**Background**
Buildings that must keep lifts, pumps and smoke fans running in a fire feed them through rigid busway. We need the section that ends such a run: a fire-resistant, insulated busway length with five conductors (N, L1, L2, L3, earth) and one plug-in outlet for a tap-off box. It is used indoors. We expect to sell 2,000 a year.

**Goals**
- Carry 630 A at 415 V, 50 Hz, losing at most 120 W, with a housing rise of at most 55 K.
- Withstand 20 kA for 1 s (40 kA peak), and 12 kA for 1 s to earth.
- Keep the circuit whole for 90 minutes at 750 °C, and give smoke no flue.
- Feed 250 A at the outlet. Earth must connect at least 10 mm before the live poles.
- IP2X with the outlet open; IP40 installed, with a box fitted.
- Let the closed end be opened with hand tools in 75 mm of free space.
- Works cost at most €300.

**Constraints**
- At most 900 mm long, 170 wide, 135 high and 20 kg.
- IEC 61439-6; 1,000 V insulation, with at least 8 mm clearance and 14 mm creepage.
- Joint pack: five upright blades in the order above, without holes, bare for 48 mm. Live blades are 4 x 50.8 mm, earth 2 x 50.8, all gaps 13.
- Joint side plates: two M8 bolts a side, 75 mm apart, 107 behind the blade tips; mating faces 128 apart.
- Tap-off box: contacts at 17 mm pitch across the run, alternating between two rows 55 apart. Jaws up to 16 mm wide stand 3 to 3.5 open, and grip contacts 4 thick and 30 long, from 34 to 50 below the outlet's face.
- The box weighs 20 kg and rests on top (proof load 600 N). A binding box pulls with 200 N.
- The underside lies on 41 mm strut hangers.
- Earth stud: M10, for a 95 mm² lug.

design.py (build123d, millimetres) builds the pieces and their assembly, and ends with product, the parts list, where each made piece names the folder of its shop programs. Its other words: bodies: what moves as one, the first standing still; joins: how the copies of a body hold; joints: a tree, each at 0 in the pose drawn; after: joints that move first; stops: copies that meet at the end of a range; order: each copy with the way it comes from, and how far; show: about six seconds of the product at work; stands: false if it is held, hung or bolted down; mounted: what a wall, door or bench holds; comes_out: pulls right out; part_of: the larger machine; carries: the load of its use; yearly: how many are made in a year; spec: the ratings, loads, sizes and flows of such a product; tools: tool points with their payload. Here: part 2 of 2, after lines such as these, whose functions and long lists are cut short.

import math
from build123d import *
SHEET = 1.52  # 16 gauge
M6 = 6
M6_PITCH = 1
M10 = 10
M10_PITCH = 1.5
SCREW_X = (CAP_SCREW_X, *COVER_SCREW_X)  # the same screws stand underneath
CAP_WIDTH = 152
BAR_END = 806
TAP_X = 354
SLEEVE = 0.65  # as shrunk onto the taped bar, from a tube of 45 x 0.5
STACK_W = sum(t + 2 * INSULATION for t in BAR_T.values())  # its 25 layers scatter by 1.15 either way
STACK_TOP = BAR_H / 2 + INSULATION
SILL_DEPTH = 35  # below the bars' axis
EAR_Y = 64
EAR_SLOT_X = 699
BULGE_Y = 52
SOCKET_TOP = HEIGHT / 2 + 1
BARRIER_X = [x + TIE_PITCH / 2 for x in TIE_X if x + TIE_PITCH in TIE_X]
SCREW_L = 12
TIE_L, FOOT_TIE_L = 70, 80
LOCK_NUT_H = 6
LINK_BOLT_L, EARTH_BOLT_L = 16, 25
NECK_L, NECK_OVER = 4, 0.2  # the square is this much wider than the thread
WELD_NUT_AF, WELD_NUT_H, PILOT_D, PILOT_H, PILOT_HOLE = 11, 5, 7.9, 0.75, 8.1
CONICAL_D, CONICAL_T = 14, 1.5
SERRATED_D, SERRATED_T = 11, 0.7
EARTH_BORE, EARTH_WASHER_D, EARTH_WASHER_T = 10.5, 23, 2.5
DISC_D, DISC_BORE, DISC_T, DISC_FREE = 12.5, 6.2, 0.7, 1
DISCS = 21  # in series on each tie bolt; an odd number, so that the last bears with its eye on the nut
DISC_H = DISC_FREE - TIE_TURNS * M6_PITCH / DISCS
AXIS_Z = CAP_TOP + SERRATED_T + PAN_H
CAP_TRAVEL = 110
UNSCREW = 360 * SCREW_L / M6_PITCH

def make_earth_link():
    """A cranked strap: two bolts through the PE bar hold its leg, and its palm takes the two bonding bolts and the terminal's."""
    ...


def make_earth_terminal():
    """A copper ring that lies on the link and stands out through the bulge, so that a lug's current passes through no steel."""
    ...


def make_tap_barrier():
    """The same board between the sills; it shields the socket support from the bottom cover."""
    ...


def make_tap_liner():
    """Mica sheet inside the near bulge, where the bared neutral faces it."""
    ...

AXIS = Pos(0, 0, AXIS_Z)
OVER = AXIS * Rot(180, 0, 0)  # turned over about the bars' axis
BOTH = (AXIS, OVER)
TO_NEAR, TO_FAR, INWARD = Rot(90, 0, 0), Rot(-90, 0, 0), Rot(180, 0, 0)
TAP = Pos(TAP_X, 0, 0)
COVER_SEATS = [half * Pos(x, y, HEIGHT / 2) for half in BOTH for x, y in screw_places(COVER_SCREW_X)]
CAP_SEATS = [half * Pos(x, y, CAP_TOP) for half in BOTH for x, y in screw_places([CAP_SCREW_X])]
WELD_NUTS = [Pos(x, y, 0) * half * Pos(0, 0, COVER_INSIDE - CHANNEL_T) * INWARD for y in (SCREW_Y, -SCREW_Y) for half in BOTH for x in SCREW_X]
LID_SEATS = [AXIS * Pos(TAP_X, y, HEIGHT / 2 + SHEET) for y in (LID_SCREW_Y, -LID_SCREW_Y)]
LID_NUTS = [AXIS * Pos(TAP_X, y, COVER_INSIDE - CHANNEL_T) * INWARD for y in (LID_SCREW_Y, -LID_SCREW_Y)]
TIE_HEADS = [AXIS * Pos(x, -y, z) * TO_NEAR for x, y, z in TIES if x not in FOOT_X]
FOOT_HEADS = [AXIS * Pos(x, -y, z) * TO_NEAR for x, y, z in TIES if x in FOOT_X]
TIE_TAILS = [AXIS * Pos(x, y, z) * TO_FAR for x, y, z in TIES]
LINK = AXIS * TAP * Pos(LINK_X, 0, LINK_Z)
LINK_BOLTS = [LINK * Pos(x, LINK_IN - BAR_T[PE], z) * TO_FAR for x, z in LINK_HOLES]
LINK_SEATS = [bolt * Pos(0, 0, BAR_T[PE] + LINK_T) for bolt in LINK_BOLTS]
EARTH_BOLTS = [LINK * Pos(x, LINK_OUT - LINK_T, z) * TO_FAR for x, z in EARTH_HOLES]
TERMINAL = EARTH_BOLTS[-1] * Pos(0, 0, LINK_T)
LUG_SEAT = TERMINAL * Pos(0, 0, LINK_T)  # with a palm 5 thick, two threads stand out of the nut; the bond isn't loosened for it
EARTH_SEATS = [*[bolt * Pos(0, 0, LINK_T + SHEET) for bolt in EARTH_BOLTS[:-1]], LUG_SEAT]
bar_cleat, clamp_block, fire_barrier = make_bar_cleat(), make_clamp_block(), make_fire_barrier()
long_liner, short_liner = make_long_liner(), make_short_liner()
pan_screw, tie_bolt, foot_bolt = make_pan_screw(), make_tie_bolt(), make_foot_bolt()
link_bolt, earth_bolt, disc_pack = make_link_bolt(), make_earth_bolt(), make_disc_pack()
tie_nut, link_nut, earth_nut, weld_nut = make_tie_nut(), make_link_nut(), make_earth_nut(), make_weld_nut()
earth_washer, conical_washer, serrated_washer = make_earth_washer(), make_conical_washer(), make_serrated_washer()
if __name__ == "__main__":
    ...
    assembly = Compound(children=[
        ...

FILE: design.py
        *[half * Pos(x, 0, STACK_TOP) * fire_barrier for half in BOTH for x in BARRIER_X],  # Fire barrier
        OVER * TAP * Pos(0, 0, SILL_DEPTH) * make_tap_barrier(),  # Tap barrier-1
        *[half * Pos(0, STACK_W / 2, 0) * TO_FAR * long_liner for half in BOTH],  # Long liner
        *[half * Pos(0, STACK_W / 2, 0) * TO_FAR * short_liner for half in BOTH],  # Short liner
        AXIS * TAP * Pos(0, SHEET - BULGE_Y, 0) * TO_FAR * make_tap_liner(),  # Tap liner-1
        LINK * make_earth_link(),  # Earth link-1
        TERMINAL * make_earth_terminal(),  # Earth terminal-1
        *[place * INWARD * link_bolt for place in LINK_BOLTS],  # Link bolt
        *[place * INWARD * earth_bolt for place in EARTH_BOLTS],  # Earth bolt
        *[place * Pos(0, 0, SERRATED_T) * pan_screw for place in COVER_SEATS],  # Cover screw
        *[place * Pos(0, 0, SERRATED_T) * pan_screw for place in CAP_SEATS],  # Cap screw
        *[place * Pos(0, 0, SERRATED_T) * pan_screw for place in LID_SEATS],  # Lid screw
        *[place * weld_nut for place in (*WELD_NUTS, *LID_NUTS)],  # Weld nut
        *[place * tie_bolt for place in TIE_HEADS],  # Tie bolt
        *[place * foot_bolt for place in FOOT_HEADS],  # Foot bolt
        *[place * serrated_washer for place in (*CAP_SEATS, *COVER_SEATS, *LID_SEATS)],  # Serrated washer
        *[place * disc_pack for place in TIE_TAILS],  # Disc pack
        *[place * conical_washer for place in LINK_SEATS],  # Conical washer
        *[place * earth_washer for place in EARTH_SEATS],  # Earth washer
        *[place * Pos(0, 0, DISCS * DISC_H) * tie_nut for place in TIE_TAILS],  # Tie nut
        *[place * Pos(0, 0, CONICAL_T) * link_nut for place in LINK_SEATS],  # Link nut
        *[place * Pos(0, 0, EARTH_WASHER_T) * earth_nut for place in EARTH_SEATS],  # Earth nut
    ])


def copies(name, first, last):
    return [f"{name}-{n}" for n in range(first, last + 1)]


def put(names, way, travel):
    return {"put": [names] if isinstance(names, str) else names, "from": way, "travel": travel}


def made(name, material, finish, **more):
    return {name: {"folder": name.lower().replace(" ", "_"), "material": material, "finish": finish, **more}}


def square_necked(standard, thread, pitch, length):
    return {"bought": f"cup head square neck bolt {standard} M{thread}x{length}, 8.8", "material": "bolt steel 23MnB4", "finish": "zinc steel",
            "threads": [{"male": True, "d": thread, "pitch": pitch, "from": [0, 0, -NECK_L], "to": [0, 0, -length]}]}


def weldment(side, bulge, way):
    """A channel gets the nuts of its upper and lower flange, and its bulge, before it is coated."""
    return {"group": side, "steps": [
        {"put": [f"{side} channel-1"]},
        put(FLANGE_NUTS[side][:len(SCREW_X)], BELOW, 10),
        put(FLANGE_NUTS[side][len(SCREW_X):-1], ABOVE, 10),
        put(bulge, way, 60),
        put(FLANGE_NUTS[side][-1], BELOW, 10),  # the lid's nut, which would bar the bulge's way
    ]}


def conductor(pole, before=(), after=()):
    """A bar is taped, sleeved and tested before it goes into the stack."""
    return {"group": pole, "steps": [
        {"put": [f"{pole} bar-1"]},
        *before,
        {"put": [f"{pole} wrap-1"], "in_place": "wound"},
        {"put": [f"{pole} sleeve-1"], "in_place": "threaded"},  # slid on, shrunk and trimmed
        *after,
    ]}


ABOVE, BELOW, NEAR, FAR, CAP_END = [0, 0, 1], [0, 0, -1], [0, -1, 0], [0, 1, 0], [-1, 0, 0]
STEEL, PAINT, MICA_LOOK = "galvanised steel DX51D", "#c6d0d2 paint", "#c9b48a plastic"
MICA_TAPE = {"bought": "fire-resistant mica tape, half-lapped", "material": "mica sheet", "finish": MICA_LOOK, "flexible": True}  # mica paper on glass cloth
SHRINK_SLEEVE = {"bought": f"heat-shrink busbar sleeve 45/22.5, 1 kV, polyolefin, wall {SLEEVE} as shrunk", "finish": "#1560f0 plastic", "flexible": True,
                 "material": "LDPE"}  # cross-linked and flame-retardant, for 125 C
PAN_SCREW = {"bought": f"ISO7045 M6x{SCREW_L}", "finish": "brass"}  # steel with yellow zinc
LIVE = ("Neutral", "L1", "L2", "L3")
FLANGE_NUTS = {"Far": [*copies("Weld nut", 1, 10), "Weld nut-21"], "Near": [*copies("Weld nut", 11, 20), "Weld nut-22"]}  # the lid's nut is last
CAP_SCREW_JOINTS = [f"cap screw {n}" for n in range(1, len(CAP_SEATS) + 1)]

product = {
    "name": "Fire-resistant plug-in busway section, 630 A",
    "yearly": 2000,
    "pieces": {
        **made("Top cover", STEEL, PAINT),
        **made("Bottom cover", STEEL, PAINT),
        **made("Far channel", STEEL, PAINT),
        **made("Near channel", STEEL, PAINT),
        **made("Side bulge", STEEL, PAINT),
        **made("Earth bulge", STEEL, PAINT),
        **made("End cap", STEEL, PAINT),
        **made("Outlet lid", STEEL, PAINT),
        **made("Tie plate", "structural steel S355", "zinc steel"),
        **made("Neutral bar", "copper ETP", "tin"),
        **made("L1 bar", "copper ETP", "tin"),
        **made("L2 bar", "copper ETP", "tin"),
        **made("L3 bar", "copper ETP", "tin"),
        **made("Earth bar", "copper ETP", "tin"),
        **made("Earth contact", "copper ETP", "tin"),
        **made("Earth link", "copper ETP", "tin"),
        **made("Earth terminal", "copper ETP", "tin"),
        **made("Socket", "BMC", "#d0dcd9 plastic"),  # like all the mouldings a thermoset, mostly glass and mineral, which doesn't melt in a fire
        **made("Socket pad", "foam", "black rubber"),  # self-adhesive silicone sponge
        **made("Socket support", "BMC", "#d0dcd9 plastic"),
        **made("Bar cleat", "BMC", "#8c2f24 plastic"),
        **made("End insulator", "BMC", "#8c2f24 plastic"),
        **made("Clamp block", "BMC", "#8c2f24 plastic"),
        **made("Fire barrier", "ceramic fibre board", "#efeadf plastic"),
        **made("Tap barrier", "ceramic fibre board", "#efeadf plastic"),
        **made("Long liner", "mica sheet", MICA_LOOK),
        **made("Short liner", "mica sheet", MICA_LOOK),
        **made("Tap liner", "mica sheet", MICA_LOOK),
        "Neutral wrap": MICA_TAPE,
        "L1 wrap": MICA_TAPE,
        "L2 wrap": MICA_TAPE,
        "L3 wrap": MICA_TAPE,
        "Earth wrap": MICA_TAPE,
        "Neutral sleeve": SHRINK_SLEEVE,
        "L1 sleeve": SHRINK_SLEEVE,
        "L2 sleeve": SHRINK_SLEEVE,
        "L3 sleeve": SHRINK_SLEEVE,
        "Earth sleeve": SHRINK_SLEEVE,
        "Cover screw": PAN_SCREW,
        "Cap screw": PAN_SCREW,
        "Lid screw": PAN_SCREW,
        "Tie bolt": {"bought": f"ISO4017 M6x{TIE_L}"},
        "Foot bolt": {"bought": f"ISO4017 M6x{FOOT_TIE_L}"},
        "Link bolt": square_necked("DIN 603", M6, M6_PITCH, LINK_BOLT_L),
        "Earth bolt": square_necked("ISO 8678", M10, M10_PITCH, EARTH_BOLT_L),
        "Weld nut": {"bought": "hexagon weld nut DIN 929 M6", "material": "cold-heading steel C10C", "finish": PAINT,
                     "threads": [{"male": False, "d": M6, "pitch": M6_PITCH, "from": [0, 0, -PILOT_H], "to": [0, 0, WELD_NUT_H - PILOT_H]}]},
        "Tie nut": {"bought": "all-metal hexagon lock nut ISO 7042 M6", "material": "bolt steel 23MnB4", "finish": "zinc steel",
                    "threads": [{"male": False, "d": M6, "pitch": M6_PITCH, "from": [0, 0, 0], "to": [0, 0, LOCK_NUT_H]}]},
        "Link nut": {"bought": "ISO4032 M6"},
        "Earth nut": {"bought": "ISO4032 M10"},
        "Earth washer": {"bought": "conical spring washer DIN 6796, 10.5 x 23", "material": "spring steel", "finish": "zinc steel"},
        "Conical washer": {"bought": "conical spring washer DIN 6796, 6.4 x 14", "material": "spring steel", "finish": "zinc steel"},
        "Disc pack": {"bought": f"{DISCS} disc spring washers EN 16983 A, {DISC_BORE} x {DISC_D} x {DISC_T}, stacked in series, {DISCS * DISC_FREE} high when free",
                      "material": "spring steel", "finish": "zinc steel"},
        "Serrated washer": {"bought": "serrated lock washer DIN 6798 A, 6.4 x 11", "material": "spring steel", "finish": "zinc steel"},
    },
    "bodies": {
        "frame": ["Bottom cover-1"],
        "cap": ["End cap-1"],
        **{name: [f"Cap screw-{n}", f"Serrated washer-{n}"] for n, name in enumerate(CAP_SCREW_JOINTS, 1)},  # the washer is loose, and is lifted off with its screw
    },
    "joins": [
        ["Earth bulge-1", "Far channel-1", "weld"],  # spot welds through the feet; stitch welds to both flanges, which also shut the notches at the feet
        ["Side bulge-1", "Near channel-1", "weld"],
        *[[nut, f"{side} channel-1", "weld"] for side, nuts in FLANGE_NUTS.items() for nut in nuts],  # projection welds
        ["Earth contact-1", "Earth bar-1", "solder"],  # a lap of 600 mm2, induction brazed with copper-silver-phosphorus foil
        ["Tap liner-1", "Side bulge-1", "glue"],  # silicone adhesive
        ["End insulator-1", "Long liner-2", "glue"],  # the same; its far side stays free, so that it takes none of the springs' force
        *[[pad, "Socket-1", "glue"] for pad in copies("Socket pad", 1, 2)],  # their own adhesive backing
    ],
    "joints": [
        *[{"name": name, "type": "screw", "on": "frame", "moves": name, "at": list(place.position), "axis": list(place.z_axis.direction),
           "pitch": M6_PITCH, "range": [0, UNSCREW], "comes_out": True} for name, place in zip(CAP_SCREW_JOINTS, CAP_SEATS)],
        {"name": "cap", "type": "slide", "on": "frame", "moves": "cap", "at": [0, 0, AXIS_Z], "axis": CAP_END, "range": [0, CAP_TRAVEL],
         "comes_out": True, "after": dict.fromkeys(CAP_SCREW_JOINTS, UNSCREW)},
    ],
    "stops": [{"joint": "cap", "at": 0, "between": ["End cap-1", "Far channel-1"]}],  # it meets the ends of both channels
    # Supply: 415 V (insulated for 1000 V), 630 A, 50 Hz, from the joint pack of the section before, through the blades and bars (201 mm2, 3.1 A/mm2).
    # The breaker that feeds the run protects the section, which has no fuse of its own.
    # Tap-off: up to 250 A straight from the bars' faces (187 mm2 under the notch, 3.4 A/mm2), switched and protected in the tap-off box.
    # Earth: 12 kA for 1 s needs 84 mm2 of copper or 207 of steel. PE has 101 (88 at a bolt), its contact 120, the link 122 (101 at a bolt),
    # and the far bulge 210 round its two bonding washers. The covers lie on bare seats on both channels and so bond the near one; the cap's screws bond the cap.
    # Nothing is driven, and there are no cables.
    "order": [
        *[conductor(pole) for pole in LIVE],
        {"group": "link", "steps": [{"put": ["Earth link-1"]}, put(copies("Earth bolt", 1, 3), NEAR, 30)]},
        conductor("Earth",
                  before=[put("Earth contact-1", FAR, 10)],
                  after=[put(copies("Link bolt", 1, 2), NEAR, 20), put("@link", FAR, 20),
                         put(copies("Conical washer", 1, 2), FAR, 20), put(copies("Link nut", 1, 2), FAR, 20)]),
        weldment("Far", "Earth bulge-1", FAR),
        weldment("Near", "Side bulge-1", NEAR),
        # The near channel stands on the bench, and its lower bolts are the pilots for liners and blocks.
        {"put": ["@Near"]},
        put("Tap liner-1", ABOVE, 100),
        put(copies("Tie plate", 7, 12), NEAR, 60),
        put([*copies("Tie bolt", 1, 4), *copies("Foot bolt", 1, 2)], NEAR, 90),
        put(["Long liner-2", "Short liner-2"], FAR, 75),
        put(copies("Clamp block", 6, 10), FAR, 75),
        put([*copies("Fire barrier", 5, 8), "Tap barrier-1"], FAR, 50),
        put(copies("Bar cleat", 3, 4), ABOVE, 105),
        put("Socket support-1", ABOVE, 90),
        # The bars are laid on that bed, with their tips in line; the rest lies on them or hangs on the bolts.
        *[put(f"@{pole}", ABOVE, 80) for pole in (*LIVE, "Earth")],
        put(copies("Bar cleat", 1, 2), ABOVE, 60),
        put([*copies("Tie bolt", 5, 8), *copies("Foot bolt", 3, 4)], NEAR, 90),
        put(["End insulator-1", *copies("Clamp block", 1, 5)], FAR, 75),
        put(copies("Fire barrier", 1, 4), ABOVE, 30),
        put(["Long liner-1", "Short liner-1"], FAR, 45),
        put("@Far", FAR, 60),
        # The socket keys the bars before the springs are set; the covers then go on at the width that the stack gives.
        put("Socket-1", ABOVE, 70),
        put(copies("Tie plate", 1, 6), FAR, 60),
        put(copies("Disc pack", 1, 12), FAR, 40),
        put(copies("Tie nut", 1, 12), FAR, 20),
        put("Earth terminal-1", FAR, 25),
        put(copies("Earth washer", 1, 3), FAR, 25),
        put(copies("Earth nut", 1, 3), FAR, 25),
        put(copies("Socket pad", 1, 2), ABOVE, 20),
        put("Top cover-1", ABOVE, 30),
        put(copies("Serrated washer", 5, 12), ABOVE, 20),
        put(copies("Cover screw", 1, 8), ABOVE, 20),
        put("Outlet lid-1", ABOVE, 30),
        put(copies("Serrated washer", 21, 22), ABOVE, 20),
        put(copies("Lid screw", 1, 2), ABOVE, 20),
        # The section is turned over.
        put("Bottom cover-1", BELOW, 30),
        put(copies("Serrated washer", 13, 20), BELOW, 20),
        put(copies("Cover screw", 9, 16), BELOW, 20),
        put("End cap-1", CAP_END, 70),
        put(copies("Serrated washer", 1, 2), ABOVE, 20),
        put(copies("Cap screw", 1, 2), ABOVE, 20),
        put(copies("Serrated washer", 3, 4), BELOW, 20),
        put(copies("Cap screw", 3, 4), BELOW, 20),
    ],
    "show": [
        {"move": dict.fromkeys(CAP_SCREW_JOINTS, UNSCREW), "seconds": 1.5},
        {"move": {"cap": CAP_TRAVEL}, "seconds": 1.5},
        {"move": {"cap": 0}, "seconds": 1.5},
        {"move": dict.fromkeys(CAP_SCREW_JOINTS, 0), "seconds": 1.5},
    ],
    "tools": [{"on": "Top cover-1", "at": [TAP_X, 0, AXIS_Z + SOCKET_TOP], "payload_kg": 20}],  # a 250 A tap-off box
    "carries": [{"on": ["Top cover-1"], "newtons": 600}],
    "stands": False,
    "mounted": ["Bottom cover-1", "Far channel-1", "Near channel-1"],  # it lies on a hanger, and its ears are bolted to the side plates of the joint
    "part_of": "busway run",
    "spec": {
        "size": [BAR_END, CAP_WIDTH, 2 * AXIS_Z],
        "grams": 17300,
        "volts": 415, "amps": 630, "hz": 50, "ka": 20, "bil_kv": 8, "watts_lost": 100, "cooling": "AN",
        "ip": 40,  # as installed, with the joint covered and a tap-off box or the lid on the socket; the open socket is finger-safe (IP2X)
        "loads": [{"on": "Socket-1", "newtons": 200, "way": ABOVE, "at": [TAP_X, 0, AXIS_Z + SOCKET_TOP]}],  # a tap-off box that binds as it is drawn
        "mates": [
            ["L2 bar-1", "busway joint blades", [BAR_END, 0, AXIS_Z], [1, 0, 0]],
            ["Socket-1", "busway tap-off outlet", [TAP_X, 0, AXIS_Z + SOCKET_TOP], ABOVE],  # once the lid is off
            ["Far channel-1", "busway joint ear", [EAR_SLOT_X, EAR_Y, AXIS_Z], FAR],
            ["Near channel-1", "busway joint ear", [EAR_SLOT_X, -EAR_Y, AXIS_Z], NEAR],
            ["Earth terminal-1", "stud M10", list(LUG_SEAT.position), FAR],  # the face for an M10 cable lug
        ],
        "swap": {"pull": CAP_END, "grip": "Top cover-1", "release": "joint bolt", "live": False, "tools": True},  # that bolt belongs to the joint pack
    },
}
